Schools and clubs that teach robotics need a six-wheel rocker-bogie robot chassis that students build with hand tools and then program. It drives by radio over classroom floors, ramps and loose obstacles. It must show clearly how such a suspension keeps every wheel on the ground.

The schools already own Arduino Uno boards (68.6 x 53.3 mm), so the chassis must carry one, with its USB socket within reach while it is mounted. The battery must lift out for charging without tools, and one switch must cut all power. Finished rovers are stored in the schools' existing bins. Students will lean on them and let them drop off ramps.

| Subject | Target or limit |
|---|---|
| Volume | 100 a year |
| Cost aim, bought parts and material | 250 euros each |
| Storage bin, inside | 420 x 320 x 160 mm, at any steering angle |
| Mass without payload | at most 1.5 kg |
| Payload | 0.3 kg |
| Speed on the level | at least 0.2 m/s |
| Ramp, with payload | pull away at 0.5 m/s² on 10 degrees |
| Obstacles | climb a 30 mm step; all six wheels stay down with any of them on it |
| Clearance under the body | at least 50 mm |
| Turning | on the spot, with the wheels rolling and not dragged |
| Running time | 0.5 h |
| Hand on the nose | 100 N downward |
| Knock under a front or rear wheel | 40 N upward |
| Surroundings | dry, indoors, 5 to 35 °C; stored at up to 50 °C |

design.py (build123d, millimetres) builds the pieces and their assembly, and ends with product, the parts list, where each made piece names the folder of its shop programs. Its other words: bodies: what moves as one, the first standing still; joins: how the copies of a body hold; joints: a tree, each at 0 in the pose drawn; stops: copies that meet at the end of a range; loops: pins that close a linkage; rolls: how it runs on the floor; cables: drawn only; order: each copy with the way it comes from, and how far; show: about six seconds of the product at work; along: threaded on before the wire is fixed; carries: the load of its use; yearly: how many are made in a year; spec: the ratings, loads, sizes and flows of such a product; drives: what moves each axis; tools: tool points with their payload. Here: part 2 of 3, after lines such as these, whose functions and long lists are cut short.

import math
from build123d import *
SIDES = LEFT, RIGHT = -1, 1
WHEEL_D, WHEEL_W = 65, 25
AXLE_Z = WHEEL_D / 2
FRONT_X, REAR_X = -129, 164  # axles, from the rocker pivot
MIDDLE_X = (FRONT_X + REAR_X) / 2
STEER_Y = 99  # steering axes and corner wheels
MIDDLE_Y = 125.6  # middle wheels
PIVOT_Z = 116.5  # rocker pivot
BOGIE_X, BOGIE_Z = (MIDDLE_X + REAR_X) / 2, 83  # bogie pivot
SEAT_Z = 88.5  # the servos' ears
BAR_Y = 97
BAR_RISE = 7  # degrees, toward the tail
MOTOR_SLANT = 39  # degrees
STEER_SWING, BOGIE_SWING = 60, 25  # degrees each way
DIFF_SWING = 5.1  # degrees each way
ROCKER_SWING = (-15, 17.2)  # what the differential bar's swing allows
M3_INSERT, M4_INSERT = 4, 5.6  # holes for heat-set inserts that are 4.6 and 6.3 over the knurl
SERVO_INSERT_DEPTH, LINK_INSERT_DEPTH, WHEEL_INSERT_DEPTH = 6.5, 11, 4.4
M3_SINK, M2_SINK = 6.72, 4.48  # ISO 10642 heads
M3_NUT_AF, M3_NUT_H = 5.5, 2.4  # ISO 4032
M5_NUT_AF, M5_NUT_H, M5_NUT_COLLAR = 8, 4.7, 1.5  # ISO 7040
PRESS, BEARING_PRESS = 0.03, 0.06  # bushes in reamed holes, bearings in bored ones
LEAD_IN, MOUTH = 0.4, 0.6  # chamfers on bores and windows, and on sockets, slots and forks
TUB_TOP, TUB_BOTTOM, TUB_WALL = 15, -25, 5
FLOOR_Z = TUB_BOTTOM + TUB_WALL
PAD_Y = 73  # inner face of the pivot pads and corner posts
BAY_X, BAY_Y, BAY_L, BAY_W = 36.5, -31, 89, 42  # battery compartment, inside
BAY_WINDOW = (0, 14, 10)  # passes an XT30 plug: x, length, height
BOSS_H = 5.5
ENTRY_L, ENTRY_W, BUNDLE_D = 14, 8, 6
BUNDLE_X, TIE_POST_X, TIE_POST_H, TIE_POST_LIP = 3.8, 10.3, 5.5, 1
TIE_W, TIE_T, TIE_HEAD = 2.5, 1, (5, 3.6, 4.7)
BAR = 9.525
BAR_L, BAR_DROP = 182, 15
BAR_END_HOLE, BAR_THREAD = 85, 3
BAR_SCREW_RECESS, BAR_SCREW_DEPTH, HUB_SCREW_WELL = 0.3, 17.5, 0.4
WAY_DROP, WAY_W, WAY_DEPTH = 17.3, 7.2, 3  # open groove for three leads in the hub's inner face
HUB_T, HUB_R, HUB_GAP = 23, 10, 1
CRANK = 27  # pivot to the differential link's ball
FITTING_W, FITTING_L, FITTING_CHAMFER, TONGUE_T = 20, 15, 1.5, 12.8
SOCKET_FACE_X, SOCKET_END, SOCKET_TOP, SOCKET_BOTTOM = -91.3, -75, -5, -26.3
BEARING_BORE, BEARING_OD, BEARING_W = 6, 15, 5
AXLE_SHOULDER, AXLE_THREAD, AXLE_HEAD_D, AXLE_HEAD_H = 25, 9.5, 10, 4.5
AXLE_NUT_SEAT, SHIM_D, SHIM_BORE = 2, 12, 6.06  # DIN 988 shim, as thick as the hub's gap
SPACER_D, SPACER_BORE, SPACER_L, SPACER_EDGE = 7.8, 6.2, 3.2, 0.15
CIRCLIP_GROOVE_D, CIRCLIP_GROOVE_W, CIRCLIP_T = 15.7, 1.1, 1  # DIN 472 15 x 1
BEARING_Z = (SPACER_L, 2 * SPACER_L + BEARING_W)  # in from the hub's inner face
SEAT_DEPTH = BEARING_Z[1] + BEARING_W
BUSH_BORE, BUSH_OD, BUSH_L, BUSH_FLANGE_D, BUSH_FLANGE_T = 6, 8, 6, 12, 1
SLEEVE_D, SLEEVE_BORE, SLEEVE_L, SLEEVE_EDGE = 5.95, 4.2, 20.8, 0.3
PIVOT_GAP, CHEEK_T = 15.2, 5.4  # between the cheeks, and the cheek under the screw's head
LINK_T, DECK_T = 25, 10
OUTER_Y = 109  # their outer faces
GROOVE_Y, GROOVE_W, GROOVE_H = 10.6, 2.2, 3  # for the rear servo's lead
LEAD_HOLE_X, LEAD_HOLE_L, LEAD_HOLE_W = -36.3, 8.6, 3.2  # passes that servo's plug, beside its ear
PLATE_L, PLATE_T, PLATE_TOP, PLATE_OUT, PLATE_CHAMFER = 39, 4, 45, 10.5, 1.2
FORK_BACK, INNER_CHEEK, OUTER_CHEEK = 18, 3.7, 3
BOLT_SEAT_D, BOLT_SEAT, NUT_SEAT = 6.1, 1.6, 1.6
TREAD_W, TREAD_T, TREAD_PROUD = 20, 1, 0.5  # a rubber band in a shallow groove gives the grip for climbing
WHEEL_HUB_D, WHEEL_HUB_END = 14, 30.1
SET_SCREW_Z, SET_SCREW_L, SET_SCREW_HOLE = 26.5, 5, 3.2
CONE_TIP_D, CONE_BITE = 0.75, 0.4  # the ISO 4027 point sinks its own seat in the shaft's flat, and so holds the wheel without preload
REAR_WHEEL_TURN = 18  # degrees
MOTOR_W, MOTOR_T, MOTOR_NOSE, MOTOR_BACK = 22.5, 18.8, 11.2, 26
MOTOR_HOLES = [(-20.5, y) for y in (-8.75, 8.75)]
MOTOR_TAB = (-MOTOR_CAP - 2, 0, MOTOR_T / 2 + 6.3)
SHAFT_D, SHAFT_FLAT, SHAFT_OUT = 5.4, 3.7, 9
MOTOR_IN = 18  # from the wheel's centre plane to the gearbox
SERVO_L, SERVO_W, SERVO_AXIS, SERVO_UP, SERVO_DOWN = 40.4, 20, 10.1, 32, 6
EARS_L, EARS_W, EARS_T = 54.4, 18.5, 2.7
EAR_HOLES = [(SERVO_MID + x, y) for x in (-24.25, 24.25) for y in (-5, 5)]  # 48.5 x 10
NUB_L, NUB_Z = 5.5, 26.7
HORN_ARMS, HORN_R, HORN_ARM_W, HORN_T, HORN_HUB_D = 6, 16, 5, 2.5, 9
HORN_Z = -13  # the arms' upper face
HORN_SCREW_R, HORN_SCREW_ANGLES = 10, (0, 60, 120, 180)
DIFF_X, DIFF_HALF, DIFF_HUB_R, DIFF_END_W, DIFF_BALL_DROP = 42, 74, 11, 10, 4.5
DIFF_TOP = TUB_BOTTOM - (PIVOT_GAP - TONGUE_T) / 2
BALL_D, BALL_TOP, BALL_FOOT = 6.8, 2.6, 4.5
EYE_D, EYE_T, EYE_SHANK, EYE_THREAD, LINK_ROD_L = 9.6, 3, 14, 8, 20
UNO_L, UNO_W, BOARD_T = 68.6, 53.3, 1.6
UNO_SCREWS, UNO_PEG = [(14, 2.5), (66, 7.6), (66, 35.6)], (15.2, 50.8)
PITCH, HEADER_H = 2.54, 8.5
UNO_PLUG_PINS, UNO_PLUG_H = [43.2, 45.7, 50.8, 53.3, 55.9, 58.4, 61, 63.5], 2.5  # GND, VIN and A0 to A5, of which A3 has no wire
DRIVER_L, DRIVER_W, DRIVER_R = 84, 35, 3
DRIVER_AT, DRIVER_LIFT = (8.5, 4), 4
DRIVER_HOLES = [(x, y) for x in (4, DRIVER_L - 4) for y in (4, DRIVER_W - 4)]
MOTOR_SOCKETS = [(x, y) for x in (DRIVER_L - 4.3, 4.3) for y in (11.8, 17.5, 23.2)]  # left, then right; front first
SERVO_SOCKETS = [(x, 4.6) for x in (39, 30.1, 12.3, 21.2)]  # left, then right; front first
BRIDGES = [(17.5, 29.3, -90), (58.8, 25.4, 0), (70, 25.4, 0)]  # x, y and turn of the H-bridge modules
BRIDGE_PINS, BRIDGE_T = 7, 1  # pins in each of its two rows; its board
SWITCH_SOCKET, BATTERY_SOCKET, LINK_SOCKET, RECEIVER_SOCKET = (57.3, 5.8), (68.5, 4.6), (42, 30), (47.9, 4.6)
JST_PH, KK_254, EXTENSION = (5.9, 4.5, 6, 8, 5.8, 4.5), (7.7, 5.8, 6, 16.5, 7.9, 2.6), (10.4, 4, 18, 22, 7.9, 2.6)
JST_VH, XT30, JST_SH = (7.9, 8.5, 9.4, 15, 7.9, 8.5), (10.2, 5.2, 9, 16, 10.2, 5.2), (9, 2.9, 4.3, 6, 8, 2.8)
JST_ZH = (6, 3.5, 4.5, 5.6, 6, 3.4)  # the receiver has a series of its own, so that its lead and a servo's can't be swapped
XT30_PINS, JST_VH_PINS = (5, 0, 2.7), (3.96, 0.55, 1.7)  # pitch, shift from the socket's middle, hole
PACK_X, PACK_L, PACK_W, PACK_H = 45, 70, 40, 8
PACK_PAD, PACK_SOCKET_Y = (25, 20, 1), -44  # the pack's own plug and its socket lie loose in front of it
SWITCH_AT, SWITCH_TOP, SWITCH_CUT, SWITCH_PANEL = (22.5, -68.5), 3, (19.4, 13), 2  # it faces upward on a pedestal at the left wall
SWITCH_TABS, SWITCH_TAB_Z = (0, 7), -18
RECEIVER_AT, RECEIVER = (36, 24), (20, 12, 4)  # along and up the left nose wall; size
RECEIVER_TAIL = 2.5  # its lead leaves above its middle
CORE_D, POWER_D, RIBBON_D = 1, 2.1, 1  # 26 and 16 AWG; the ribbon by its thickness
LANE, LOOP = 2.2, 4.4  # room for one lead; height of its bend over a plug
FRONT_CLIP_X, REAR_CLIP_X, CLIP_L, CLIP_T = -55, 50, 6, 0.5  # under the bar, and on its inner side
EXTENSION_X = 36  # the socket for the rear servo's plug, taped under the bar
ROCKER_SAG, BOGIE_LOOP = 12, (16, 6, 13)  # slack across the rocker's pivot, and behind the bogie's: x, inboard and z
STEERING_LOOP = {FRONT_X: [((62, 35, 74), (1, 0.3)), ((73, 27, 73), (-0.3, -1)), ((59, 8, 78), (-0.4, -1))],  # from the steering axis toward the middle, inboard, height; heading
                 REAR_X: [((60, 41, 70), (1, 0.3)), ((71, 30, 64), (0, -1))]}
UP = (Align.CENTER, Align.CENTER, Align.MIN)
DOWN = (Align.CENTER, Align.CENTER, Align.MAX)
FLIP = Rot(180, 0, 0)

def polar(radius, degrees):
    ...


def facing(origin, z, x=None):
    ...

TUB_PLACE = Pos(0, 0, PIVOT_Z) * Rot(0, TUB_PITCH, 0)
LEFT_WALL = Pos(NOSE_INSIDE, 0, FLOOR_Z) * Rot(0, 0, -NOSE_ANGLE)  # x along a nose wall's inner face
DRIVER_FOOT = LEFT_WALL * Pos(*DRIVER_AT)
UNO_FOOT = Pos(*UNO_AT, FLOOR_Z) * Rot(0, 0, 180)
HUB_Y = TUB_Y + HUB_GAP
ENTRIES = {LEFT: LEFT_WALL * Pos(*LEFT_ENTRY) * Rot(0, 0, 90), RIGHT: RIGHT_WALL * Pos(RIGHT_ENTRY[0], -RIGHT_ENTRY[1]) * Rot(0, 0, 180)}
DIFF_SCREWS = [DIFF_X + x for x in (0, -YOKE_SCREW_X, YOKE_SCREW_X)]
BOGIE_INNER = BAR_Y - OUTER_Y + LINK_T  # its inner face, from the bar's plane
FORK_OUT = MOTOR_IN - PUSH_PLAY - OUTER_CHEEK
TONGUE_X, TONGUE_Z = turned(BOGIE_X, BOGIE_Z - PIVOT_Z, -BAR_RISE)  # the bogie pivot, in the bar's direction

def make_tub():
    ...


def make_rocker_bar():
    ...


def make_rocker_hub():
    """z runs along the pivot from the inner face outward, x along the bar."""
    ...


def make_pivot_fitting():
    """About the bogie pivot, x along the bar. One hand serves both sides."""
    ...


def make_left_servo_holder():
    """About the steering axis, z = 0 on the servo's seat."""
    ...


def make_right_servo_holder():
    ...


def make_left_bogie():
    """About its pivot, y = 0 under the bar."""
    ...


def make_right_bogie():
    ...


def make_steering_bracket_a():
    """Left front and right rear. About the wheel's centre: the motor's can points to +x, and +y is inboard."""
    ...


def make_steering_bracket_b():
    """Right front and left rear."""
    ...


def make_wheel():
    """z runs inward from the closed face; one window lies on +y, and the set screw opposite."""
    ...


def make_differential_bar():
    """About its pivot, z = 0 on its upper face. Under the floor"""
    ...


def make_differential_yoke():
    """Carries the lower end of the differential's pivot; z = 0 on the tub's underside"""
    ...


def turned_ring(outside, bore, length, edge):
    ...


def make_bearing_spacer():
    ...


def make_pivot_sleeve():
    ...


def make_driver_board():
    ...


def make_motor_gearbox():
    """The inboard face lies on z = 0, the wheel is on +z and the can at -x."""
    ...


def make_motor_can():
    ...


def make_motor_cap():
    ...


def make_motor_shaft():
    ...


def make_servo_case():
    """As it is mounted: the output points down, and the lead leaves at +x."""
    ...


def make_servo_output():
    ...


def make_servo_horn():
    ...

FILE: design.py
def make_link_eye():
    """The ball's bore runs along y and the shank along +x."""
    with BuildPart() as eye:
        with BuildSketch(Plane.XZ):
            Circle(EYE_D / 2)
        extrude(amount=EYE_T / 2, both=True)
        with BuildSketch(Plane.XY):
            Polygon((3.8, 0), (EYE_SHANK, 0), (EYE_SHANK, 2.6), (7, 2.6), (3.8, EYE_T / 2 - 0.1), align=None)
        revolve(axis=Axis.X)
        Sphere(BALL_D / 2 + 0.03, mode=Mode.SUBTRACT)
        with Locations(facing((EYE_SHANK, 0, 0), (1, 0, 0))):
            Hole(1.5, EYE_THREAD)
    return eye.part


def make_link_ball():
    with BuildPart() as ball:
        Sphere(BALL_D / 2)
        Box(BALL_D + 1, BALL_D + 1, 2 * BALL_TOP, mode=Mode.INTERSECT)
        with Locations((0, 0, -BALL_FOOT)):
            Cone(2.7, 2.1, BALL_FOOT - BALL_TOP, align=UP)
        Cylinder(1.55, 2 * BALL_FOOT, mode=Mode.SUBTRACT)
    return ball.part


def make_uno():
    headers = [(33, 2.5, 6), (50.8, 2.5, 6), (23.9, 50.8, 8), (45.7, 50.8, 8)]  # first pin, row, pins
    with BuildPart() as uno:
        with BuildSketch():
            Polygon((0, 0), (66, 0), (66, 2.5), (UNO_L, 5.1), (UNO_L, 37.8), (66, 40.4), (66, 51.8), (64.5, UNO_W), (0, UNO_W), align=None)
            with Locations(*UNO_SCREWS, UNO_PEG):
                Circle(1.6, mode=Mode.SUBTRACT)
        extrude(amount=BOARD_T)
        with Locations((0, 0, BOARD_T)):
            for x, y, pins in headers:
                with Locations((x + (pins - 1) * PITCH / 2, y)):
                    Box(pins * PITCH, PITCH - 0.1, HEADER_H, align=UP)
                    with Locations((0, 0, HEADER_H)), GridLocations(PITCH, 0, pins, 1):
                        Box(1, 1, 5, align=DOWN, mode=Mode.SUBTRACT)
            with Locations((47, 15.5)):  # ATmega328P in its socket
                Box(35.6, 10, 4, align=UP)
                Box(35, 6.6, 7.5, align=UP)
                with GridLocations(PITCH, 7.4, 14, 2):
                    Box(1.3, 0.9, 6, align=UP)
            with Locations((3.7, 38)):  # USB B socket
                Box(16, 12, 11, align=UP)
                with Locations((-8, 0, 1.6)):
                    Box(16, 8.4, 7.8, align=UP, mode=Mode.SUBTRACT)
            with Locations((5.3, 8.8)):  # barrel jack 5.5 x 2.1
                Box(12.8, 8.6, 6, align=UP)
                with Locations((0, 0, 6)):
                    Cylinder(4.3, 12.8, rotation=(0, 90, 0))
                with Locations((-5.2, 0)):
                    Box(3, 9, 10.8, align=UP)
                with Locations((-3, 0, 6)):
                    Cylinder(3, 10, rotation=(0, 90, 0), mode=Mode.SUBTRACT)
            with Locations((64.9, 27.9)):  # ICSP pins
                Box(2 * PITCH, 3 * PITCH, PITCH, align=UP)
                with GridLocations(PITCH, PITCH, 2, 3):
                    Box(0.7, 0.7, HEADER_H, align=UP)
            with Locations((57.4, 28.7)):  # reset button
                Box(6, 6, 2.2, align=UP)
                Cylinder(1.6, 3.6, align=UP)
            with Locations((37, 37)), GridLocations(4, 0, 3, 1):  # lamps
                Box(3, 1.4, 1, align=UP)
        with BuildSketch(Plane.XY.offset(BOARD_T)):  # crystal
            with Locations((22, 26.6)):
                SlotOverall(11.4, 4.6)
        extrude(amount=0.8)
        with BuildSketch(Plane.XY.offset(BOARD_T)):
            with Locations((22, 26.6)):
                SlotOverall(10.2, 3.6)
        extrude(amount=3.6)
    return uno.part


def make_uno_plug():
    """In the Uno's coordinates, z = 0 on its headers. Turned round, its A3 pin meets the gap between the headers, which keys it."""
    with BuildPart() as plug:
        with Locations(((UNO_PLUG_PINS[0] + UNO_PLUG_PINS[-1]) / 2, 2.5)):
            Box(9 * PITCH, PITCH, UNO_PLUG_H, align=UP)
        with Locations(*[(x, 2.5) for x in UNO_PLUG_PINS]):
            Box(0.9, 1 + PRESS, 4.5, align=DOWN)
    return plug.part


def make_bridge_module():
    """z = 0 under its two pin strips, which lie along y."""
    with BuildPart() as module:
        with GridLocations(3 * PITCH, 0, 2, 1):
            Box(PITCH, BRIDGE_PINS * PITCH, PITCH, align=UP)
        with Locations((0, 0, PITCH)):
            Box(4 * PITCH, BRIDGE_PINS * PITCH, BRIDGE_T, align=UP)
        with Locations((0, 0, PITCH + BRIDGE_T)):
            Box(2, 3, 0.8, align=UP)  # DRV8835
            with GridLocations(0, 9, 1, 2):
                Box(3.2, 1.6, 1.2, align=UP)  # capacitors
            with GridLocations(3 * PITCH, PITCH, 2, BRIDGE_PINS):
                Box(0.64, 0.64, 1.5, align=UP)
    return module.part


def connector_nose(length, width, height, _, plug_length, plug_width):
    """The part of a plug that enters its socket."""
    return min(plug_length, length - 1.2), min(plug_width, width - 1.2), min(height - 1.5, 10)


def connector_socket(*sizes):
    """The envelope of a keyed header, without its contacts and latch"""
    (length, width, height), nose = sizes[:3], connector_nose(*sizes)
    with BuildPart() as socket:
        Box(length, width, height, align=UP)
        with Locations((0, 0, height)):
            Box(*nose, align=DOWN, mode=Mode.SUBTRACT)
            with Locations((0, width / 2)):
                Box(1.6, width, nose[2] - 1, align=DOWN, mode=Mode.SUBTRACT)  # key slot
    return socket.part


def connector_plug(*sizes):
    (height, mated, length, width), nose = sizes[2:], connector_nose(*sizes)
    with BuildPart() as plug:
        with Locations((0, 0, height)):
            Box(length, width, mated - height, align=UP)
            Box(*nose, align=DOWN)
            with Locations((0, nose[1] / 2)):
                Box(1.4, 1, nose[2] - 1.5, align=DOWN)  # key
    return plug.part


def make_motor_socket():
    return connector_socket(*JST_PH)


def make_motor_plug():
    return connector_plug(*JST_PH)


def make_servo_socket():
    return connector_socket(*KK_254)


def make_servo_plug():
    return connector_plug(*KK_254)


def make_switch_socket():
    return connector_socket(*JST_VH)


def make_switch_plug():
    return connector_plug(*JST_VH)


def make_battery_socket():
    return connector_socket(*XT30)


def make_battery_plug():
    return connector_plug(*XT30)


def make_pack_socket():
    return connector_socket(*XT30)


def make_pack_plug():
    return connector_plug(*XT30)


def make_extension_socket():
    return connector_socket(*EXTENSION)


def make_extension_plug():
    return connector_plug(*EXTENSION)


def make_link_socket():
    return connector_socket(*JST_SH)


def make_link_plug():
    return connector_plug(*JST_SH)


def make_receiver_socket():
    return connector_socket(*JST_ZH)


def make_receiver_plug():
    return connector_plug(*JST_ZH)


def make_battery_pack():
    with BuildPart() as pack:
        Box(PACK_L, PACK_W, PACK_H, align=UP)
        fillet(pack.edges(), 1)
    return pack.part


def make_battery_pad():
    with BuildPart() as pad:
        Box(*PACK_PAD, align=UP)
    return pad.part


def make_receiver():
    with BuildPart() as receiver:
        Box(*RECEIVER, align=UP)
        fillet(receiver.edges().filter_by(Axis.Z), 1)
    return receiver.part


def make_cable_clip():
    """Its adhesive back lies on z = 0, and it is open toward +y."""
    with BuildPart() as clip:
        Box(CLIP_L, 2 * LANE + 2 * CLIP_T, LANE + 2 * CLIP_T, align=DOWN)
        with Locations((0, CLIP_T, -CLIP_T)):
            Box(CLIP_L, 2 * LANE + 2 * CLIP_T, LANE, align=DOWN, mode=Mode.SUBTRACT)
        with Locations((0, LANE + CLIP_T / 2, -CLIP_T - LANE)):
            Box(CLIP_L, CLIP_T, LANE / 2, align=UP)
    return clip.part


def make_tread():
    """As it lies stretched on the wheel."""
    return turned_ring(WHEEL_D, WHEEL_D - 2 * TREAD_T - PRESS, TREAD_W, 0)


def make_cable_tie():
    """Drawn tight round a bundle and its post, with its tail cut off; its head lies on z = 0."""
    span = TIE_POST_X - BUNDLE_X
    with BuildPart() as tie:
        with BuildSketch(Plane.XY.offset(TIE_HEAD[2] / 2)):
            SlotCenterToCenter(span, BUNDLE_D + 2 * TIE_T)
            SlotCenterToCenter(span, BUNDLE_D, mode=Mode.SUBTRACT)
        extrude(amount=TIE_W / 2, both=True)
        with BuildSketch():
            with Locations((0, (BUNDLE_D + TIE_HEAD[1]) / 2)):
                RectangleRounded(*TIE_HEAD[:2], TIE_T)
        extrude(amount=TIE_HEAD[2])
    return tie.part


def make_switch_housing():
    """The rim seats on z = 0 and the rocker faces +z."""
    length, width = SWITCH_CUT[0] - 0.3, SWITCH_CUT[1] - 0.3
    with BuildPart() as housing:
        Box(21, 15, 2, align=UP)
        chamfer(housing.faces().sort_by(Axis.Z)[-1].edges(), 0.5)
        Box(length, width, 12.5, align=DOWN)
        with BuildSketch(Plane.XZ):  # snap wedges
            Polygon((length / 2, -SWITCH_PANEL + 0.3), (length / 2, -8), (length / 2 + 0.7, -SWITCH_PANEL - 0.9), align=None)
            mirror(about=Plane.YZ)
        extrude(amount=2.9, both=True)
        with Locations((0, 0, -4.6)):
            Box(16.9, 11.3, 7, align=UP, mode=Mode.SUBTRACT)
        with Locations((0, 0, 1)):
            Cylinder(0.65, 12.2, rotation=(90, 0, 0), mode=Mode.SUBTRACT)
        with Locations(*[(x, 0, -12.5) for x in SWITCH_TABS]):
            Box(0.8, 4.8, 7.5, align=DOWN)
    return housing.part


def make_switch_rocker():
    with BuildPart() as rocker:
        with BuildSketch(Plane.XZ):
            Circle(8.3)
            Polygon((0, 1.3), (-8.3, 2.8), (-8.3, -2), (8.3, -2), (8.3, 2.8), align=None, mode=Mode.INTERSECT)
        extrude(amount=5.5, both=True)
        Cylinder(0.6, 12.1, rotation=(90, 0, 0))
    return rocker.part


# ---------------------------------------------------------------- standard parts


def socket_screw(outline, key, top, depth):
    """A screw from its half outline, with a hexagon socket in its top."""
    with BuildPart() as screw:
        with BuildSketch(Plane.XZ):
            Polygon(*outline, align=None)
        revolve(axis=Axis.Z)
        with BuildSketch(Plane.XY.offset(top)):
            RegularPolygon(key / 2, 6, major_radius=False)
        extrude(amount=-depth, mode=Mode.SUBTRACT)
    return screw.part


def button_screw(d, length):
    r, k = 0.95 * d, 0.55 * d  # ISO 7380
    return socket_screw([(0, -length), (0.39 * d, -length), (d / 2, 0.12 * d - length), (d / 2, 0), (r, 0), (r, 0.15 * k), (0.91 * r, 0.4 * k), (0.41 * r, k), (0, k)], d / 2 + 0.5, k, 0.6 * k)


def countersunk_screw(d, length, head, key):
    return socket_screw([(0, -length), (0.4 * d, -length), (d / 2, 0.1 * d - length), (d / 2, (d - head) / 2), (head / 2, 0), (0, 0)], key, 0, 0.4 * d)


def insert(d, length, hole):
    """As it lies melted into its hole, without the knurl"""
    with BuildPart() as bush:
        Cylinder(hole / 2, length, align=DOWN)
        Hole(d / 2)
    return bush.part


def make_servo_screw():
    return button_screw(3, 8)


def make_spline_screw():
    return button_screw(3, 6)


def make_link_screw():
    return button_screw(3, 16)


def make_motor_bolt():
    return button_screw(3, 25)


def make_motor_screw():
    return button_screw(3, 22)


def make_pivot_screw():
    return button_screw(4, 25)


def make_bar_screw():
    return countersunk_screw(3, 16, M3_SINK, 2)


def make_horn_screw():
    return countersunk_screw(2, 5, M2_SINK, 1.3)


def make_set_screw():
    return socket_screw([(0, -SET_SCREW_L), (CONE_TIP_D / 2, -SET_SCREW_L), (1.5, 1.5 - CONE_TIP_D / 2 - SET_SCREW_L), (1.5, 0), (0, 0)], 1.5, 0, 2)


def make_rocker_axle():
    r, head, top = BEARING_BORE / 2, AXLE_HEAD_D / 2, AXLE_SHOULDER + AXLE_HEAD_H
    thread = [(0, -AXLE_THREAD), (2, -AXLE_THREAD), (2.5, 0.5 - AXLE_THREAD), (2.5, -2.4), (1.93, -2.4), (1.93, 0)]
    return socket_screw([*thread, (r - 0.1, 0), (r, 0.1), (r, AXLE_SHOULDER), (head, AXLE_SHOULDER), (head, top - 0.4), (head - 0.4, top), (0, top)], 3, top, 2.4)


def make_board_screw():
    with BuildPart() as screw:
        with BuildSketch(Plane.XZ):
            Polygon((0, -9.5), (0.3, -9.5), (1.45, -7.2), (1.45, 0), (2.75, 0), (2.75, 1.4), (1.8, 2.4), (0, 2.4), align=None)
        revolve(axis=Axis.Z)
        with Locations((0, 0, 2.4)), PolarLocations(0, 2, angular_range=180):
            Box(2.9, 0.7, 1.3, align=DOWN, mode=Mode.SUBTRACT)
    return screw.part


def make_m3_nut():
    with BuildPart() as nut:
        with BuildSketch():
            RegularPolygon(M3_NUT_AF / 2, 6, major_radius=False)
            Circle(1.5, mode=Mode.SUBTRACT)
        extrude(amount=M3_NUT_H)
    return nut.part


def make_axle_nut():
    with BuildPart() as nut:
        with BuildSketch():
            RegularPolygon(M5_NUT_AF / 2, 6, major_radius=False)
        extrude(amount=M5_NUT_H)
        with Locations((0, 0, M5_NUT_H)):
            Cone(3.75, 3.2, M5_NUT_COLLAR, align=UP)
        Hole(2.5)
    return nut.part


def make_axle_shim():
    return turned_ring(SHIM_D, SHIM_BORE, HUB_GAP, 0)


def make_servo_insert():
    return insert(3, 6, M3_INSERT)


def make_link_insert():
    return insert(3, 10, M3_INSERT)


def make_motor_insert():
    return insert(3, 4, M3_INSERT)


def make_wheel_insert():
    return insert(3, 4, M3_INSERT)


def make_m4_insert():
    return insert(4, 4, M4_INSERT + PRESS)


def make_link_rod():
    with BuildPart() as rod:
        Cylinder(1.5, LINK_ROD_L, align=DOWN)
    return rod.part


def make_bearing_inner_ring():
    return turned_ring(8.9, BEARING_BORE, BEARING_W, 0)


def make_bearing_outer_ring():
    with BuildPart() as ring:
        add(turned_ring(BEARING_OD, 9, BEARING_W, 0))
        with Locations((0, 0, 0), (0, 0, BEARING_W)):
            Cylinder(6.4, 0.6, mode=Mode.SUBTRACT)  # the shields lie below the faces
    return ring.part


def make_circlip():
    outer, lug, gap = CIRCLIP_GROOVE_D / 2, 3.7, 4.2
    with BuildPart() as clip:
        with BuildSketch():
            Circle(outer)
            with Locations((0, -0.4)):
                Circle(outer - 1.6, mode=Mode.SUBTRACT)
            with Locations((0, -outer)):
                Rectangle(gap + 5, 2 * lug)
                Rectangle(gap, 3 * lug, mode=Mode.SUBTRACT)
            Circle(outer, mode=Mode.INTERSECT)
            with Locations(*[(s * 3.4, -5.4) for s in SIDES]):
                Circle(0.7, mode=Mode.SUBTRACT)
        extrude(amount=CIRCLIP_T)
    return clip.part


def make_flanged_bush():
    with BuildPart() as bush:
        Cylinder(BUSH_OD / 2, BUSH_L - BUSH_FLANGE_T, align=DOWN)
        chamfer(bush.edges().group_by(Axis.Z)[0], 0.3)
        Cylinder(BUSH_FLANGE_D / 2, BUSH_FLANGE_T, align=UP)
        Cylinder(BUSH_BORE / 2, 3 * BUSH_L, mode=Mode.SUBTRACT)
    return bush.part


# ---------------------------------------------------------------- places

WHEELS = [(s, x) for s in SIDES for x in (FRONT_X, MIDDLE_X, REAR_X)]
CORNERS = [(s, x) for s, x in WHEELS if x != MIDDLE_X]
DRIVER_PLACE = TUB_PLACE * DRIVER_FOOT * Pos(0, 0, DRIVER_LIFT)
UNO_PLACE = TUB_PLACE * UNO_FOOT * Pos(0, 0, BOSS_H)
UNO_PLUG_PLACE = UNO_PLACE * Pos(0, 0, BOARD_T + HEADER_H)
DIFF_PLACE = TUB_PLACE * Pos(DIFF_X, 0, DIFF_TOP)
SWITCH_PLACE = TUB_PLACE * Pos(*SWITCH_AT, SWITCH_TOP) * Rot(0, 0, 180)
PACK_SOCKET_PLACE = TUB_PLACE * facing((BAY_WINDOW[0], PACK_SOCKET_Y, FLOOR_Z + XT30[1] / 2), (0, 1, 0), (-1, 0, 0))
RECEIVER_PLACE = TUB_PLACE * LEFT_WALL * facing((RECEIVER_AT[0], 0, RECEIVER_AT[1]), (0, 1, 0), (1, 0, 0))
LINK_SOCKET_PLACE = DRIVER_PLACE * facing((*LINK_SOCKET, BOARD_T + JST_SH[1] / 2), (0, 1, 0), (-1, 0, 0))


def point(place, *at):
    return (place * Pos(*at)).position


def way(place, *along):
    return point(place, *along) - place.position


def rocker_place(s):
    return Pos(0, s * BAR_Y, PIVOT_Z) * Rot(0, -BAR_RISE, 0)


def hub_place(s):
    return rocker_place(s) * facing((0, s * (HUB_Y - BAR_Y), 0), (0, s, 0), (-s, 0, 0))


def fitting_place(s):
    return rocker_place(s) * Pos(TONGUE_X, 0, TONGUE_Z)


def bogie_pin(s, out):
    """On the bogie's pivot, so far out from the bar's plane, z outward."""
    return facing((BOGIE_X, s * (BAR_Y + out), BOGIE_Z), (0, s, 0))


def pivots():
    """Where the sleeves of both bogies and of the differential begin, z toward their inserts."""
    return [*[bogie_pin(s, PIVOT_GAP / 2 - SLEEVE_L) for s in SIDES], TUB_PLACE * Pos(DIFF_X, 0, TUB_BOTTOM - SLEEVE_L)]


def bar_screws(s):
    return [rocker_place(s) * facing((-BAR_END_HOLE, 0, SOCKET_BOTTOM + BAR_SCREW_RECESS), (0, 0, -1)),
            hub_place(s) * Pos(0, -BAR_DROP, HUB_T - HUB_SCREW_WELL - BAR_SCREW_RECESS),
            rocker_place(s) * facing((BAR_END_HOLE, FITTING_W / 2 - BAR_SCREW_RECESS, -BAR_DROP), (0, 1, 0))]


def wheel_y(x):
    return MIDDLE_Y if x == MIDDLE_X else STEER_Y


def servo_place(s, x):
    return Pos(x, s * STEER_Y, SEAT_Z) * Rot(0, 0, 180 * (x == FRONT_X))


def bracket_place(s, x):
    return Pos(x, s * STEER_Y, AXLE_Z) * Rot(0, 0, 180 * (x == REAR_X))


def motor_place(s, x):
    run, rise = polar(1, MOTOR_SLANT)
    return facing((x, s * (wheel_y(x) - MOTOR_IN - MOTOR_T), AXLE_Z), (0, s, 0), (run if x == REAR_X else -run, 0, -rise))


def motor_holes(s, x):
    return [motor_place(s, x) * Pos(*at) for at in MOTOR_HOLES]


def clip_places(s):
    return [rocker_place(s) * Pos(FRONT_CLIP_X, 0, -BAR_DROP - BAR / 2), rocker_place(s) * facing((REAR_CLIP_X, -s * BAR / 2, LANE / 2 - WAY_DROP), (0, s, 0), (-s, 0, 0))]


def extension_place(s):
    return rocker_place(s) * facing((EXTENSION_X, 0, -BAR_DROP - (BAR + EXTENSION[1]) / 2), (1, 0, 0), (0, -1, 0))


def wheel_place(s, x):
    return Pos(x, s * (wheel_y(x) + WHEEL_W / 2), AXLE_Z) * Rot(0, REAR_WHEEL_TURN * (x == REAR_X), 0) * facing((0, 0, 0), (0, -s, 0), (s, 0, 0))


def set_screw_place(s, x, radius):
    return wheel_place(s, x) * facing((0, -radius, SET_SCREW_Z), (0, -1, 0))


def shaft_place(s, x):
    return wheel_place(s, x) * Pos(0, 0, WHEEL_W / 2 + MOTOR_IN)


def ball_seats(s):
    """Where a link's front and rear balls stand, z along their screws."""
    return [hub_place(s) * facing((0, -CRANK, 0), (0, 0, -1)), DIFF_PLACE * facing((0, s * DIFF_HALF, -DIFF_BALL_DROP), (0, s, 0))]


def ball_centres(s):
    return [point(seat, 0, 0, BALL_FOOT) for seat in ball_seats(s)]


def eye_places(s):
    front, rear = ball_centres(s)
    return [facing(a, (b - a).cross(Vector(0, 1, 0)), b - a) for a, b in ((front, rear), (rear, front))]


def link_rod_place(s):
    front, rear = ball_centres(s)
    return facing((front + rear) / 2, rear - front) * Pos(0, 0, LINK_ROD_L / 2)


def on_driver(at):
    return DRIVER_PLACE * Pos(*at, BOARD_T)


if __name__ == "__main__":
    bar, hub, fitting, wheel = make_rocker_bar(), make_rocker_hub(), make_pivot_fitting(), make_wheel()
    bracket_a, bracket_b, spacer, sleeve = make_steering_bracket_a(), make_steering_bracket_b(), make_bearing_spacer(), make_pivot_sleeve()
    gearbox, can, cap, shaft = make_motor_gearbox(), make_motor_can(), make_motor_cap(), make_motor_shaft()
    case, output, horn, eye, ball = make_servo_case(), make_servo_output(), make_servo_horn(), make_link_eye(), make_link_ball()
    inner_ring, outer_ring, circlip, axle, bush = make_bearing_inner_ring(), make_bearing_outer_ring(), make_circlip(), make_rocker_axle(), make_flanged_bush()
    servo_screw, link_screw, motor_bolt, pivot_screw, bar_screw = make_servo_screw(), make_link_screw(), make_motor_bolt(), make_pivot_screw(), make_bar_screw()
    horn_screw, motor_screw, board_screw, nut, link_rod = make_horn_screw(), make_motor_screw(), make_board_screw(), make_m3_nut(), make_link_rod()
    servo_insert, link_insert, motor_insert, m4_insert = make_servo_insert(), make_link_insert(), make_motor_insert(), make_m4_insert()
    axle_nut, shim, extension_socket, extension_plug = make_axle_nut(), make_axle_shim(), make_extension_socket(), make_extension_plug()
    motor_socket, motor_plug, servo_socket, servo_plug = make_motor_socket(), make_motor_plug(), make_servo_socket(), make_servo_plug()
    wheel_insert, set_screw = make_wheel_insert(), make_set_screw()
    spline_screw, clip, bridge, tread, tie = make_spline_screw(), make_cable_clip(), make_bridge_module(), make_tread(), make_cable_tie()

    assembly = Compound(children=[
        TUB_PLACE * make_tub(),  # Tub-1
        *[rocker_place(s) * Pos(0, 0, -BAR_DROP) * bar for s in SIDES],  # Rocker bar
        *[hub_place(s) * hub for s in SIDES],  # Rocker hub
        *[fitting_place(s) * fitting for s in SIDES],  # Pivot fitting
        Pos(FRONT_X, LEFT * STEER_Y, SEAT_Z) * make_left_servo_holder(),  # Left servo holder-1
        Pos(FRONT_X, RIGHT * STEER_Y, SEAT_Z) * make_right_servo_holder(),  # Right servo holder-1
        Pos(BOGIE_X, LEFT * BAR_Y, BOGIE_Z) * make_left_bogie(),  # Left bogie-1
        Pos(BOGIE_X, RIGHT * BAR_Y, BOGIE_Z) * make_right_bogie(),  # Right bogie-1
        *[bracket_place(s, x) * bracket_a for s, x in ((LEFT, FRONT_X), (RIGHT, REAR_X))],  # Steering bracket A
        *[bracket_place(s, x) * bracket_b for s, x in ((LEFT, REAR_X), (RIGHT, FRONT_X))],  # Steering bracket B
        *[place * bar_screw for s in SIDES for place in bar_screws(s)],  # Bar screw

        *[wheel_place(s, x) * wheel for s, x in WHEELS],  # Wheel
        *[wheel_place(s, x) * Pos(0, 0, (WHEEL_W - TREAD_W) / 2) * tread for s, x in WHEELS],  # Tread
        *[set_screw_place(s, x, WHEEL_HUB_D / 2 - WHEEL_INSERT_DEPTH + 4) * wheel_insert for s, x in WHEELS],  # Wheel insert
        *[set_screw_place(s, x, SHAFT_FLAT / 2 - CONE_BITE + SET_SCREW_L) * set_screw for s, x in WHEELS],  # Set screw
        *[motor_place(s, x) * gearbox for s, x in WHEELS],  # Motor gearbox
        *[motor_place(s, x) * can for s, x in WHEELS],  # Motor can
        *[motor_place(s, x) * cap for s, x in WHEELS],  # Motor cap
        *[shaft_place(s, x) * shaft for s, x in WHEELS],  # Motor shaft
        *[hole * Pos(0, 0, BOLT_SEAT - INNER_CHEEK) * FLIP * motor_bolt for s, x in CORNERS for hole in motor_holes(s, x)],  # Motor bolt
        *[hole * Pos(0, 0, MOTOR_IN + MOTOR_T - FORK_OUT - NUT_SEAT) * nut for s, x in CORNERS for hole in motor_holes(s, x)],  # Motor nut
        *[hole * Pos(0, 0, MOTOR_T) * motor_screw for s in SIDES for hole in motor_holes(s, MIDDLE_X)],  # Motor screw
        *[hole * motor_insert for s in SIDES for hole in motor_holes(s, MIDDLE_X)],  # Motor insert

        *[servo_place(s, x) * case for s, x in CORNERS],  # Servo case
        *[servo_place(s, x) * output for s, x in CORNERS],  # Servo output
        *[servo_place(s, x) * horn for s, x in CORNERS],  # Servo horn
        *[servo_place(s, x) * Pos(*at) * servo_insert for s, x in CORNERS for at in EAR_HOLES],  # Servo insert

        *[servo_place(s, x) * Pos(*at, EARS_T) * servo_screw for s, x in CORNERS for at in EAR_HOLES],  # Servo screw
        *[servo_place(s, x) * Pos(0, 0, HORN_Z - HORN_T) * FLIP * spline_screw for s, x in CORNERS],  # Spline screw
        *[Pos(x, s * STEER_Y, AXLE_Z + PLATE_TOP) * Pos(*polar(HORN_SCREW_R, -s * a)) * horn_screw for s, x in CORNERS for a in HORN_SCREW_ANGLES],  # Horn screw

        *[hub_place(s) * Pos(0, 0, SEAT_DEPTH - AXLE_SHOULDER) * axle for s in SIDES],  # Rocker axle
        *[TUB_PLACE * facing((0, s * (PAD_Y + AXLE_NUT_SEAT), 0), (0, -s, 0), (1, 0, 0)) * axle_nut for s in SIDES],  # Axle nut
        *[hub_place(s) * Pos(0, 0, -HUB_GAP) * shim for s in SIDES],  # Axle shim
        *[hub_place(s) * Pos(0, 0, z) * inner_ring for s in SIDES for z in BEARING_Z],  # Bearing inner ring
        *[hub_place(s) * Pos(0, 0, z) * outer_ring for s in SIDES for z in BEARING_Z],  # Bearing outer ring
        *[hub_place(s) * Pos(0, 0, z - SPACER_L) * spacer for s in SIDES for z in BEARING_Z],  # Bearing spacer
        *[hub_place(s) * Pos(0, 0, BEARING_Z[0] - CIRCLIP_T) * circlip for s in SIDES],  # Circlip

        *[bogie_pin(s, 0) * turn * Pos(0, 0, TONGUE_T / 2) * bush for s in SIDES for turn in (Pos(), FLIP)],  # Flanged bush
        *[place * bush for place in (DIFF_PLACE, DIFF_PLACE * Pos(0, 0, -TONGUE_T) * FLIP)],  # Flanged bush
        *[pin * sleeve for pin in pivots()],  # Pivot sleeve
        *[pin * Pos(0, 0, SLEEVE_L) * FLIP * m4_insert for pin in pivots()],  # Pivot insert
        *[TUB_PLACE * Pos(x, 0, TUB_BOTTOM) * FLIP * m4_insert for x in DIFF_SCREWS[1:]],  # Pivot insert
        *[pin * FLIP * pivot_screw for pin in pivots()],  # Pivot screw
        *[TUB_PLACE * Pos(x, 0, TUB_BOTTOM - PIVOT_GAP - CHEEK_T) * FLIP * pivot_screw for x in DIFF_SCREWS[1:]],  # Pivot screw

        DIFF_PLACE * make_differential_bar(),  # Differential bar-1
        TUB_PLACE * Pos(DIFF_X, 0, TUB_BOTTOM) * make_differential_yoke(),  # Differential yoke-1
        *[place * eye for s in SIDES for place in eye_places(s)],  # Link eye
        *[seat * Pos(0, 0, BALL_FOOT) * ball for s in SIDES for seat in ball_seats(s)],  # Link ball
        *[seat * link_insert for s in SIDES for seat in ball_seats(s)],  # Link insert
        *[seat * Pos(0, 0, BALL_FOOT + BALL_TOP) * link_screw for s in SIDES for seat in ball_seats(s)],  # Link screw
        *[link_rod_place(s) * link_rod for s in SIDES],  # Link rod
        *[place * facing((EYE_SHANK, 0, 0), (1, 0, 0), (0, 0, 1)) * nut for s in SIDES for place in eye_places(s)],  # Link nut

        UNO_PLACE * make_uno(),  # Uno-1
        UNO_PLUG_PLACE * make_uno_plug(),  # Uno plug-1
        DRIVER_PLACE * make_driver_board(),  # Driver board-1
        *[UNO_PLACE * Pos(*at, BOARD_T) * board_screw for at in UNO_SCREWS],  # Board screw
        *[on_driver(at) * board_screw for at in DRIVER_HOLES],  # Board screw
        *[on_driver((x, y)) * Rot(0, 0, turn) * bridge for x, y, turn in BRIDGES],  # Bridge module
        *[on_driver(at) * motor_socket for at in MOTOR_SOCKETS],  # Motor socket
        *[on_driver(at) * motor_plug for at in MOTOR_SOCKETS],  # Motor plug
        *[on_driver(at) * servo_socket for at in SERVO_SOCKETS],  # Servo socket
        *[on_driver(at) * servo_plug for at in SERVO_SOCKETS],  # Servo plug
        on_driver(RECEIVER_SOCKET) * make_receiver_socket(),  # Receiver socket-1
        on_driver(RECEIVER_SOCKET) * make_receiver_plug(),  # Receiver plug-1
        on_driver(SWITCH_SOCKET) * make_switch_socket(),  # Switch socket-1
        on_driver(SWITCH_SOCKET) * make_switch_plug(),  # Switch plug-1
        on_driver(BATTERY_SOCKET) * make_battery_socket(),  # Battery socket-1
        on_driver(BATTERY_SOCKET) * make_battery_plug(),  # Battery plug-1
        LINK_SOCKET_PLACE * make_link_socket(),  # Link socket-1
        LINK_SOCKET_PLACE * make_link_plug(),  # Link plug-1
        TUB_PLACE * Pos(PACK_X, BAY_Y, FLOOR_Z) * make_battery_pad(),  # Battery pad-1
        TUB_PLACE * Pos(PACK_X, BAY_Y, FLOOR_Z + PACK_PAD[2]) * make_battery_pack(),  # Battery pack-1
        PACK_SOCKET_PLACE * make_pack_socket(),  # Pack socket-1
        PACK_SOCKET_PLACE * make_pack_plug(),  # Pack plug-1
        RECEIVER_PLACE * make_receiver(),  # Receiver-1
        *[place * clip for s in SIDES for place in clip_places(s)],  # Cable clip
        *[extension_place(s) * extension_socket for s in SIDES],  # Extension socket
        *[extension_place(s) * extension_plug for s in SIDES],  # Extension plug
        *[TUB_PLACE * ENTRIES[s] * Pos((BUNDLE_X + TIE_POST_X) / 2, 0, 0) * tie for s in SIDES],  # Cable tie
        SWITCH_PLACE * make_switch_housing(),  # Switch housing-1
        SWITCH_PLACE * Pos(0, 0, 1) * Rot(0, -10, 0) * make_switch_rocker(),  # Switch rocker-1
    ])


# ---------------------------------------------------------------- leads

MOTOR_CORES, SERVO_CORES = ("red", "black"), ("black", "dark red", "dark grey")


def hand(s):
    return "left" if s == LEFT else "right"


def station(x):
    return {FRONT_X: "front", MIDDLE_X: "middle", REAR_X: "rear"}[x]


def motor_body(s, x):
    return f"{hand(s)} bogie" if x == MIDDLE_X else f"{hand(s)} {station(x)} bracket"


def lead(d, colours, *runs):
    """One cable for each core of a round bundle. Each run lies on one body, with its corners rounded; between runs the lead hangs free."""
    spread = 0.52 * d / math.sin(math.pi / len(colours)) if len(colours) > 1 else 0
    stops = []
    for body, corners in runs:
        legs = [b - a for a, b in zip(corners, corners[1:])]
        stops.append((body, corners[0], legs[0].normalized()))
        for corner, come, go in zip(corners[1:], legs, legs[1:]):
            back = max((3.3 * d + spread) * math.tan(math.radians(come.get_angle(go)) / 2), 1.5)
            stops += [(body, corner + side * back * leg.normalized(), leg.normalized()) for side, leg in ((-1, come), (1, go))]
        stops.append((body, corners[-1], legs[-1].normalized()))
    cores, before = [[] for _ in colours], stops[0][2]
    across = before.cross(Vector(0, 0, 1)).normalized()
    for body, at, along in stops:
        across, before = across - (before + along) * across.dot(along) / (1 + before.dot(along)), along
        for k, core in enumerate(cores):
            u, v = polar(spread, 360 * k / len(cores))
            core.append([body, [round(n, 2) for n in at + across * u + along.cross(across) * v], [round(n, 3) for n in along]])
    return [{"d": d, "finish": f"{colour} pvc", "through": core} for colour, core in zip(colours, cores)]


def points(place, *corners, inboard=1):
    return [point(place, x, inboard * y, z) for x, y, z in corners]


def on_floor(*corners):
    return points(TUB_PLACE * Pos(0, 0, FLOOR_Z), *corners)


def into_plug(socket, connector, beside=0, loop=LOOP):
    return points(on_driver(socket), (beside, 0, connector[3] + loop), (beside, 0, connector[3]))


def servo_run(s, x):
    """From the servo's own grommet along the case's inner side; at the front over the holder's rib, at the rear down through the deck to the groove."""
    tip, side, groove = SERVO_AXIS + NUB_L, SERVO_W / 2 + LANE / 2, GROOVE_H - DECK_T - GROOVE_W / 2
    corners = [(tip, 0, NUB_Z), (tip + LOOP, 0, NUB_Z), (tip + LOOP, side, NUB_Z)]
    if x == FRONT_X:
        return points(servo_place(s, x), *corners, (FRONT_X - SOCKET_FACE_X, STEER_Y - OUTER_Y + LINK_T + LANE / 2, NUB_Z - 2 * LOOP), inboard=s)
    return points(servo_place(s, x), *corners, (LEAD_HOLE_X + 2, side, NUB_Z - LOOP), (LEAD_HOLE_X + 2, side, groove), inboard=-s)


def motor_run(s, x, length):
    return points(motor_place(s, x), MOTOR_TAB, (MOTOR_TAB[0] - length, *MOTOR_TAB[1:]))


def rear_lane(lane):
    """Height of a rear lead in the hub's groove, about the pivot."""
    return (3 - lane) * LANE - WAY_DROP


def past_fitting(s, lane):
    """Forward along the fitting's inner face, below its screw."""
    return points(rocker_place(s), *[(TONGUE_X + x, (FITTING_W + LANE) / 2, rear_lane(lane + 2)) for x in (FITTING_L / 2, -FITTING_L / 2 - 2)], inboard=-s)


def through_hub(s, lane):
    y, z = BAR_Y - HUB_Y - WAY_DEPTH / 2, rear_lane(lane)
    return points(rocker_place(s), (HUB_R + 3, y, z), (-HUB_R - 2, y, z), (-HUB_R - 5, y + 0.5, z - 2), inboard=-s)


def slack(body, at, along):
    """The far point of a loop that hangs free across a joint."""
    return body, [at - along.normalized(), at + along.normalized()]


def into_tub(s, lane, socket, connector):
    """Up through the floor and the tie, and along the nose walls to a plug on the driver board; lanes keep the leads apart."""
    top, along = DRIVER_LIFT + BOARD_T + connector[3] + LOOP, DRIVER_AT[0] + socket[0]
    place = TUB_PLACE * ENTRIES[s] * Pos(BUNDLE_X, 0) * Pos(*polar((BUNDLE_D - LANE) / 2, 72 * lane + 180))
    if s == LEFT and connector == KK_254:
        rise, track = top - 6, 15.3 + LANE * bool(lane)
        across = [(DRIVER_L, track, rise), (along + 18, track, rise), (along + 7, track - 2, top)]
    elif s == LEFT:
        rise, across = top, []
    elif connector == KK_254:
        rise, across = 2 * TIE_POST_H, [(6, 9 + 3 * bool(lane), top), (along - 7, 8.6 + 3 * bool(lane), top)]
    else:
        rise, across = 2 * TIE_POST_H, [(along - 8, DRIVER_AT[1] + socket[1] + 3, top)]
    run = points(place, (0, 0, -TUB_WALL - MOUTH), (0, 0, rise)) + points(TUB_PLACE * LEFT_WALL, *across)
    return "tub", run + into_plug(socket, connector)


def suspension_leads(s):
    """What a bought lead has to spare is folded up beside its plug and isn't drawn"""
    rocker, bogie, k = f"{hand(s)} rocker", f"{hand(s)} bogie", SIDES.index(s)
    groove, under = GROOVE_Y + BAR_Y - STEER_Y, -BAR_DROP - BAR / 2 - CLIP_T - LANE / 2
    servos, motors = SERVO_SOCKETS[2 * k:], MOTOR_SOCKETS[3 * k:]

    def on_bogie(*corners):
        return points(Pos(BOGIE_X, s * BAR_Y, BOGIE_Z), *corners, inboard=-s)

    def clipped(start, y):
        return points(rocker_place(s), *start, (FRONT_CLIP_X - CLIP_L, y, under), (FRONT_CLIP_X + CLIP_L, y, under), (FRONT_CLIP_X + CLIP_L + 2, y + 1, under - 1), inboard=-s)

    def steering_loop(x, body):
        toward = 1 if x == FRONT_X else -1
        return [slack(body, Vector(x + toward * out, s * (STEER_Y - inboard), z), Vector(toward * dx, -s * dy, 0)) for (out, inboard, z), (dx, dy) in STEERING_LOOP[x]]

    def to_tub(run, lane, socket, connector):
        entry = into_tub(s, lane, socket, connector)
        start, end = run[-1], entry[1][0]
        return [(rocker, run), slack("tub", start + (end - start) * 0.65 - Vector(0, 0, ROCKER_SAG), end - start), entry]

    def from_bogie(run, lane):
        x, inboard, z = BOGIE_LOOP
        return [(bogie, run), slack(bogie, *on_bogie((x, inboard + (lane - 3) * LANE, z)), Vector(0, 0, 1))]

    def along_bar(lane, socket):
        clip = points(rocker_place(s), *[(REAR_CLIP_X + end * CLIP_L, (BAR + LANE) / 2 + CLIP_T, rear_lane(lane)) for end in (1, -1)], inboard=-s)
        return to_tub(past_fitting(s, lane) + clip + through_hub(s, lane), 6 - lane, socket, JST_PH)

    past_holder = [(SOCKET_END + 3, BOGIE_INNER + LANE / 2, under)]
    rear_servo = servo_run(s, REAR_X) + on_bogie((30, groove, -2.7), (25, groove - 1, -4), (20, LANE, -3.6), (10.5, LANE, -3.6), (10.5, LANE, 1.5))
    return [*lead(CORE_D, SERVO_CORES, *to_tub(servo_run(s, FRONT_X) + clipped(past_holder, LANE / 2), 0, servos[0], KK_254)),
            *lead(CORE_D, MOTOR_CORES, (motor_body(s, FRONT_X), motor_run(s, FRONT_X, 1)), *steering_loop(FRONT_X, rocker), *to_tub(clipped([], -LANE / 2), 1, motors[0], JST_PH)),
            *lead(CORE_D, SERVO_CORES, *from_bogie(rear_servo, 4), (rocker, past_fitting(s, 4) + points(extension_place(s), (0, 0, EXTENSION[3] + LOOP), (0, 0, EXTENSION[3])))),
            *lead(CORE_D, SERVO_CORES, *to_tub(points(extension_place(s), (0, 0, 0), (0, 0, -LOOP), (s * BAR, 0, -3 * LOOP)) + through_hub(s, 4), 2, servos[1], KK_254)),
            *lead(CORE_D, MOTOR_CORES, (motor_body(s, REAR_X), motor_run(s, REAR_X, 1)), *steering_loop(REAR_X, bogie), *from_bogie(on_bogie((10.5, 0, -9), (10.5, 0, -7)), 3), *along_bar(3, motors[2])),
            *lead(CORE_D, MOTOR_CORES, *from_bogie(motor_run(s, MIDDLE_X, 3) + on_bogie((-17, -5, -16.2), (10.5, -LANE, -16.2), (10.5, -LANE, -9)), 2), *along_bar(2, motors[1]))]


def tub_leads():
    pack, track, bend, leads = PACK_X - PACK_L / 2, 1.5 - PAD_Y, 3.5 * POWER_D, []
    for n, colour in enumerate(MOTOR_CORES):
        cup, mated, cups = (n - 0.5) * XT30_PINS[0], PACK_SOCKET_Y + XT30[3], XT30[3] + POWER_D / 2
        x, y, z = BAY_WINDOW[0] - cup, mated + bend + 1 + n * XT30_PINS[0], XT30[1] / 2
        leads += lead(POWER_D, [colour], ("tub", on_floor((pack, y, PACK_PAD[2] + PACK_H / 2), (x, y, PACK_PAD[2] + PACK_H / 2), (x, mated, z))))
        bay = on_floor((x, PACK_SOCKET_Y, z), (x, track, 5.5 - 3 * n), (-33, track, 17 - 3 * n))
        leads += lead(POWER_D, [colour], ("tub", bay + points(on_driver(BATTERY_SOCKET), (9, 1.1 - 2.2 * n, cups), (cup, 1.1 - 2.2 * n, cups))))
    for n, tab in enumerate(SWITCH_TABS):
        y, top = 3.7 * (1 - n), JST_VH[3] + bend + 1
        start = points(SWITCH_PLACE, (tab + 0.4, 0.6 * y, SWITCH_TAB_Z), (tab + 5, y, SWITCH_TAB_Z + n)) + on_floor((-2, track, 9 + 3 * n), (-34, track, 24 + 3 * n))
        leads += lead(POWER_D, ["red"], ("tub", start + points(on_driver(SWITCH_SOCKET), (22, -5.5 - 2.4 * n, top), (11 - 3 * n, -5.5 - 2.4 * n, top)) + into_plug(SWITCH_SOCKET, JST_VH, 2 - 4 * n, bend + 1)))
    tail = points(RECEIVER_PLACE, (RECEIVER[0] / 2, -RECEIVER_TAIL, RECEIVER[2] / 2), (RECEIVER[0] / 2 + 5, -RECEIVER_TAIL, RECEIVER[2] / 2))
    drop = RECEIVER_AT[1] + RECEIVER_TAIL - DRIVER_LIFT - BOARD_T - JST_ZH[3]
    leads += lead(CORE_D, SERVO_CORES, ("tub", tail + into_plug(RECEIVER_SOCKET, JST_ZH, loop=drop)))
    middle, low, high = (UNO_PLUG_PINS[0] + UNO_PLUG_PINS[-1]) / 2, RIBBON_D / 2 + 0.2 - BOSS_H, BOARD_T + HEADER_H + UNO_PLUG_H / 2
    under_uno = points(UNO_PLACE, (75, 55.6, low), (middle, 52, low), (middle, -2.4, low), (middle, -2.4, high), (middle, 1.3, high))
    return leads + lead(RIBBON_D, ["light grey"], ("tub", points(LINK_SOCKET_PLACE, (0, 0, JST_SH[3]), (0, 0, JST_SH[3] + 4)) + under_uno))


# ---------------------------------------------------------------- product


def copies(name, group, each=1):
    """The copies of a piece that belong to its group-th place, counted from 0."""
    return [f"{name}-{group * each + n + 1}" for n in range(each)]


def of_each(group, *names, each=1):
    return [copy for name in names for copy in copies(name, group, each)]


def holder_name(s):
    return f"{hand(s).title()} servo holder-1"


def bogie_name(s):
    return f"{hand(s).title()} bogie-1"


def bracket_name(s, x):
    return f"Steering bracket {'A' if (s == LEFT) == (x == FRONT_X) else 'B'}-{1 if s == LEFT else 2}"


def servo_carrier(s, x):
    return holder_name(s) if x == FRONT_X else bogie_name(s)


def motor_copies(s, x):
    fixing = of_each(SIDES.index(s), "Motor screw", "Motor insert", each=2) if x == MIDDLE_X else of_each(CORNERS.index((s, x)), "Motor bolt", "Motor nut", each=2)
    return of_each(WHEELS.index((s, x)), "Motor gearbox", "Motor can", "Motor cap") + fixing


def servo_copies(s, x):
    c = CORNERS.index((s, x))
    return copies("Servo case", c) + of_each(c, "Servo insert", "Servo screw", each=4)


def bodies():
    found = {"tub": ["Tub-1"], "switch rocker": ["Switch rocker-1"],
             "differential bar": ["Differential bar-1", *copies("Flanged bush", 2, 2), *of_each(1, "Link ball", "Link insert", "Link screw"), *of_each(3, "Link ball", "Link insert", "Link screw")]}
    for k, s in enumerate(SIDES):
        found[f"{hand(s)} rocker"] = [holder_name(s), *of_each(k, "Rocker bar", "Rocker hub", "Pivot fitting", "Circlip", "Extension socket", "Extension plug"), *copies("Bar screw", k, 3), *of_each(k, "Bearing outer ring", "Flanged bush", "Cable clip", each=2),
                                      *of_each(2 * k, "Link ball", "Link insert", "Link screw"), *servo_copies(s, FRONT_X)]
        found[f"{hand(s)} bogie"] = [bogie_name(s), *of_each(k, "Pivot sleeve", "Pivot insert", "Pivot screw"), *servo_copies(s, REAR_X), *motor_copies(s, MIDDLE_X)]
        found[f"{hand(s)} link"] = [*of_each(k, "Link eye", "Link nut", each=2), *copies("Link rod", k)]
    for c, (s, x) in enumerate(CORNERS):
        found[motor_body(s, x)] = [bracket_name(s, x), *of_each(c, "Servo output", "Servo horn", "Spline screw"), *copies("Horn screw", c, 4), *motor_copies(s, x)]
    for w, (s, x) in enumerate(WHEELS):
        found[f"{hand(s)} {station(x)} wheel"] = of_each(w, "Wheel", "Tread", "Wheel insert", "Set screw", "Motor shaft")
    return found


def joints():
    # The rockers have no stops of their own: the links lead their loads to the differential bar's lugs.
    found = [{"name": "switch", "type": "hinge", "on": "tub", "moves": "switch rocker", "at": point(SWITCH_PLACE, 0, 0, 1), "axis": way(SWITCH_PLACE, 0, 1, 0), "range": [0, 20], "holds_by": ["Switch housing-1", "Switch rocker-1"]},
             {"name": "differential", "type": "hinge", "on": "tub", "moves": "differential bar", "at": DIFF_PLACE.position, "axis": way(DIFF_PLACE, 0, 0, 1), "range": [-DIFF_SWING, DIFF_SWING], "holds_by": "load", "lifted": True}]
    for s in SIDES:
        side = hand(s)
        found += [{"name": f"{side} rocker", "type": "hinge", "on": "tub", "moves": f"{side} rocker", "at": [0, s * BAR_Y, PIVOT_Z], "axis": [0, -1, 0], "range": list(ROCKER_SWING), "holds_by": "load", "lifted": True},
                  {"name": f"{side} link", "type": "ball", "on": f"{side} rocker", "moves": f"{side} link", "at": ball_centres(s)[0], "axis": [0, 1, 0]},
                  {"name": f"{side} bogie", "type": "hinge", "on": f"{side} rocker", "moves": f"{side} bogie", "at": bogie_pin(s, 0).position, "axis": [0, -1, 0], "range": [-BOGIE_SWING, BOGIE_SWING], "holds_by": "load", "lifted": True}]
    found += [{"name": f"{hand(s)} {station(x)} steering", "type": "hinge", "on": f"{hand(s)} {'rocker' if x == FRONT_X else 'bogie'}", "moves": motor_body(s, x), "at": servo_place(s, x).position, "axis": [0, 0, 1], "range": [-STEER_SWING, STEER_SWING]} for s, x in CORNERS]
    found += [{"name": f"{hand(s)} {station(x)} wheel", "type": "hinge", "on": motor_body(s, x), "moves": f"{hand(s)} {station(x)} wheel", "at": [x, s * wheel_y(x), AXLE_Z], "axis": [0, -1, 0]} for s, x in WHEELS]
    return found


CONNECTORS = [("Motor", 6), ("Servo", 4), ("Switch", 1), ("Battery", 1), ("Link", 1), ("Receiver", 1)]
ON_DRIVER = [*copies("Bridge module", 0, len(BRIDGES)), *[copy for name, count in CONNECTORS for copy in copies(f"{name} socket", 0, count)]]


def joins():
    press = [*[(f"Pivot insert-{n}", "Tub-1") for n in (3, 4, 5)], ("Uno plug-1", "Uno-1")]
    press += [(copy, "Differential bar-1") for copy in (*copies("Flanged bush", 2, 2), "Link insert-2", "Link insert-4")]
    for k, s in enumerate(SIDES):
        press += [(copy, f"Rocker hub-{k + 1}") for copy in (*copies("Bearing outer ring", k, 2), *copies("Link insert", 2 * k))]
        press += [(copy, f"Pivot fitting-{k + 1}") for copy in copies("Flanged bush", k, 2)]
        press += [(copy, bogie_name(s)) for copy in (*copies("Pivot insert", k), *copies("Motor insert", k, 2))]
    for c, (s, x) in enumerate(CORNERS):
        press += [(copy, servo_carrier(s, x)) for copy in copies("Servo insert", c, 4)]
    press += [(copy, f"Wheel-{w + 1}") for w in range(len(WHEELS)) for copy in of_each(w, "Motor shaft", "Wheel insert", "Tread")]
    soldered = [[copy, "Driver board-1", "solder"] for copy in ON_DRIVER]
    # The pad, the receiver, the clips and the extensions' sockets are self-adhesive; the battery pulls off its pad's hooks for charging
    glued = [("Battery pad-1", "Tub-1"), ("Battery pack-1", "Battery pad-1"), ("Receiver-1", "Tub-1")]
    glued += [(copy, f"Rocker bar-{k + 1}") for k in (0, 1) for copy in (*copies("Cable clip", k, 2), *copies("Extension socket", k))]
    snapped = [("Switch housing-1", "Tub-1"), *[(f"Circlip-{k}", f"Rocker hub-{k}") for k in (1, 2)]]
    return [*[[*pair, kind] for kind, pairs in (("press", press), ("glue", glued), ("snap", snapped)) for pair in pairs], *soldered, *[[copy, "Tub-1", "tie"] for copy in copies("Cable tie", 0, 2)]]


def put(names, along=None, travel=30):
    step = {"put": [names] if isinstance(names, str) else names}
    return step if along is None else {**step, "from": [round(v, 5) for v in Vector(along).normalized()], "travel": travel}


def group(name, *steps):
    return {"group": name, "steps": list(steps)}


def motor_unit(s, x):
    w = WHEELS.index((s, x))
    return of_each(w, "Motor gearbox", "Motor can", "Motor cap", "Motor shaft")


def corner_steps(s, x):
    c, name = CORNERS.index((s, x)), motor_body(s, x)
    screws = copies("Servo screw", c, 4)
    return [put(of_each(c, "Servo case", "Servo output"), (0, 0, 1), 50),
            put(screws[:2], (0, 0, 1), 40),
            {"put": screws[2:], "path": [[0, 0, 12], way(servo_place(s, x), 15, 0, 0)]},
            group(name, put(bracket_name(s, x)), put(copies("Servo horn", c), (0, 0, -1), 50), put(copies("Horn screw", c, 4), (0, 0, 1), 10),
                  put(motor_unit(s, x), way(motor_place(s, x), 1, 0, 0), 60), put(copies("Motor nut", c, 2), (0, s, 0), 15), put(copies("Motor bolt", c, 2), (0, -s, 0))),
            put(f"@{name}", (0, 0, -1)),
            put(copies("Spline screw", c), (0, 0, -1), 50)]


def side_steps(k, s):
    side, inboard, outboard, tail = hand(s), (0, -s, 0), (0, s, 0), way(rocker_place(s), 1, 0, 0)
    spacers, rings, screws = copies("Bearing spacer", k, 2), [of_each(2 * k + n, "Bearing inner ring", "Bearing outer ring") for n in (0, 1)], copies("Bar screw", k, 3)
    (front, rear), clips = ball_centres(s), copies("Cable clip", k, 2)
    return [group(f"{side} side",
                  put(copies("Rocker hub", k)),
                  put(copies("Link insert", 2 * k), inboard, 15),
                  put(copies("Rocker axle", k), inboard, 40),
                  put(rings[1], inboard, 35), put(spacers[1], inboard, 35), put(rings[0], inboard), put(copies("Circlip", k), inboard), put(spacers[0], inboard), put(copies("Axle shim", k), inboard),
                  put(copies("Rocker bar", k), tail, 110), put(screws[1], outboard),
                  group(f"{side} holder", put(holder_name(s)), put(copies("Servo insert", CORNERS.index((s, FRONT_X)), 4), (0, 0, 1), 10)),
                  put(f"@{side} holder", -tail), put([screws[0], clips[0], *copies("Extension socket", k)], way(rocker_place(s), 0, 0, -1)), put(clips[1], inboard),
                  group(f"{side} fitting", put(copies("Pivot fitting", k)), put(f"Flanged bush-{2 * k + 1}", outboard, 10), put(f"Flanged bush-{2 * k + 2}", inboard, 10)),
                  put(f"@{side} fitting", tail), put(screws[2], (0, 1, 0)),
                  group(f"{side} bogie", put(bogie_name(s)), put([*copies("Pivot insert", k), *copies("Motor insert", k, 2)], outboard),
                        put(copies("Servo insert", CORNERS.index((s, REAR_X)), 4), (0, 0, 1), 10),
                        put(motor_unit(s, MIDDLE_X), outboard, 40), put(copies("Motor screw", k, 2), outboard), *corner_steps(s, REAR_X)),
                  put(f"@{side} bogie", way(rocker_place(s), -0.6, 0, -1), 60), put(copies("Pivot sleeve", k), inboard), put(copies("Pivot screw", k), inboard),
                  put(copies("Extension plug", k), tail, 15), *corner_steps(s, FRONT_X),
                  group(f"{side} link", put(of_each(2 * k, "Link eye", "Link ball")), put(copies("Link rod", k), rear - front, 15),
                        *[put(nut, rear - front, 20) for nut in copies("Link nut", k, 2)], put(of_each(2 * k + 1, "Link eye", "Link ball"), rear - front, 15)),
                  put(f"@{side} link", inboard), put(copies("Link screw", 2 * k), inboard, 20)),
            put(copies("Axle nut", k), inboard, 8), put(f"@{side} side", outboard, 60),
            put(copies("Link screw", 2 * k + 1), outboard, 35)]
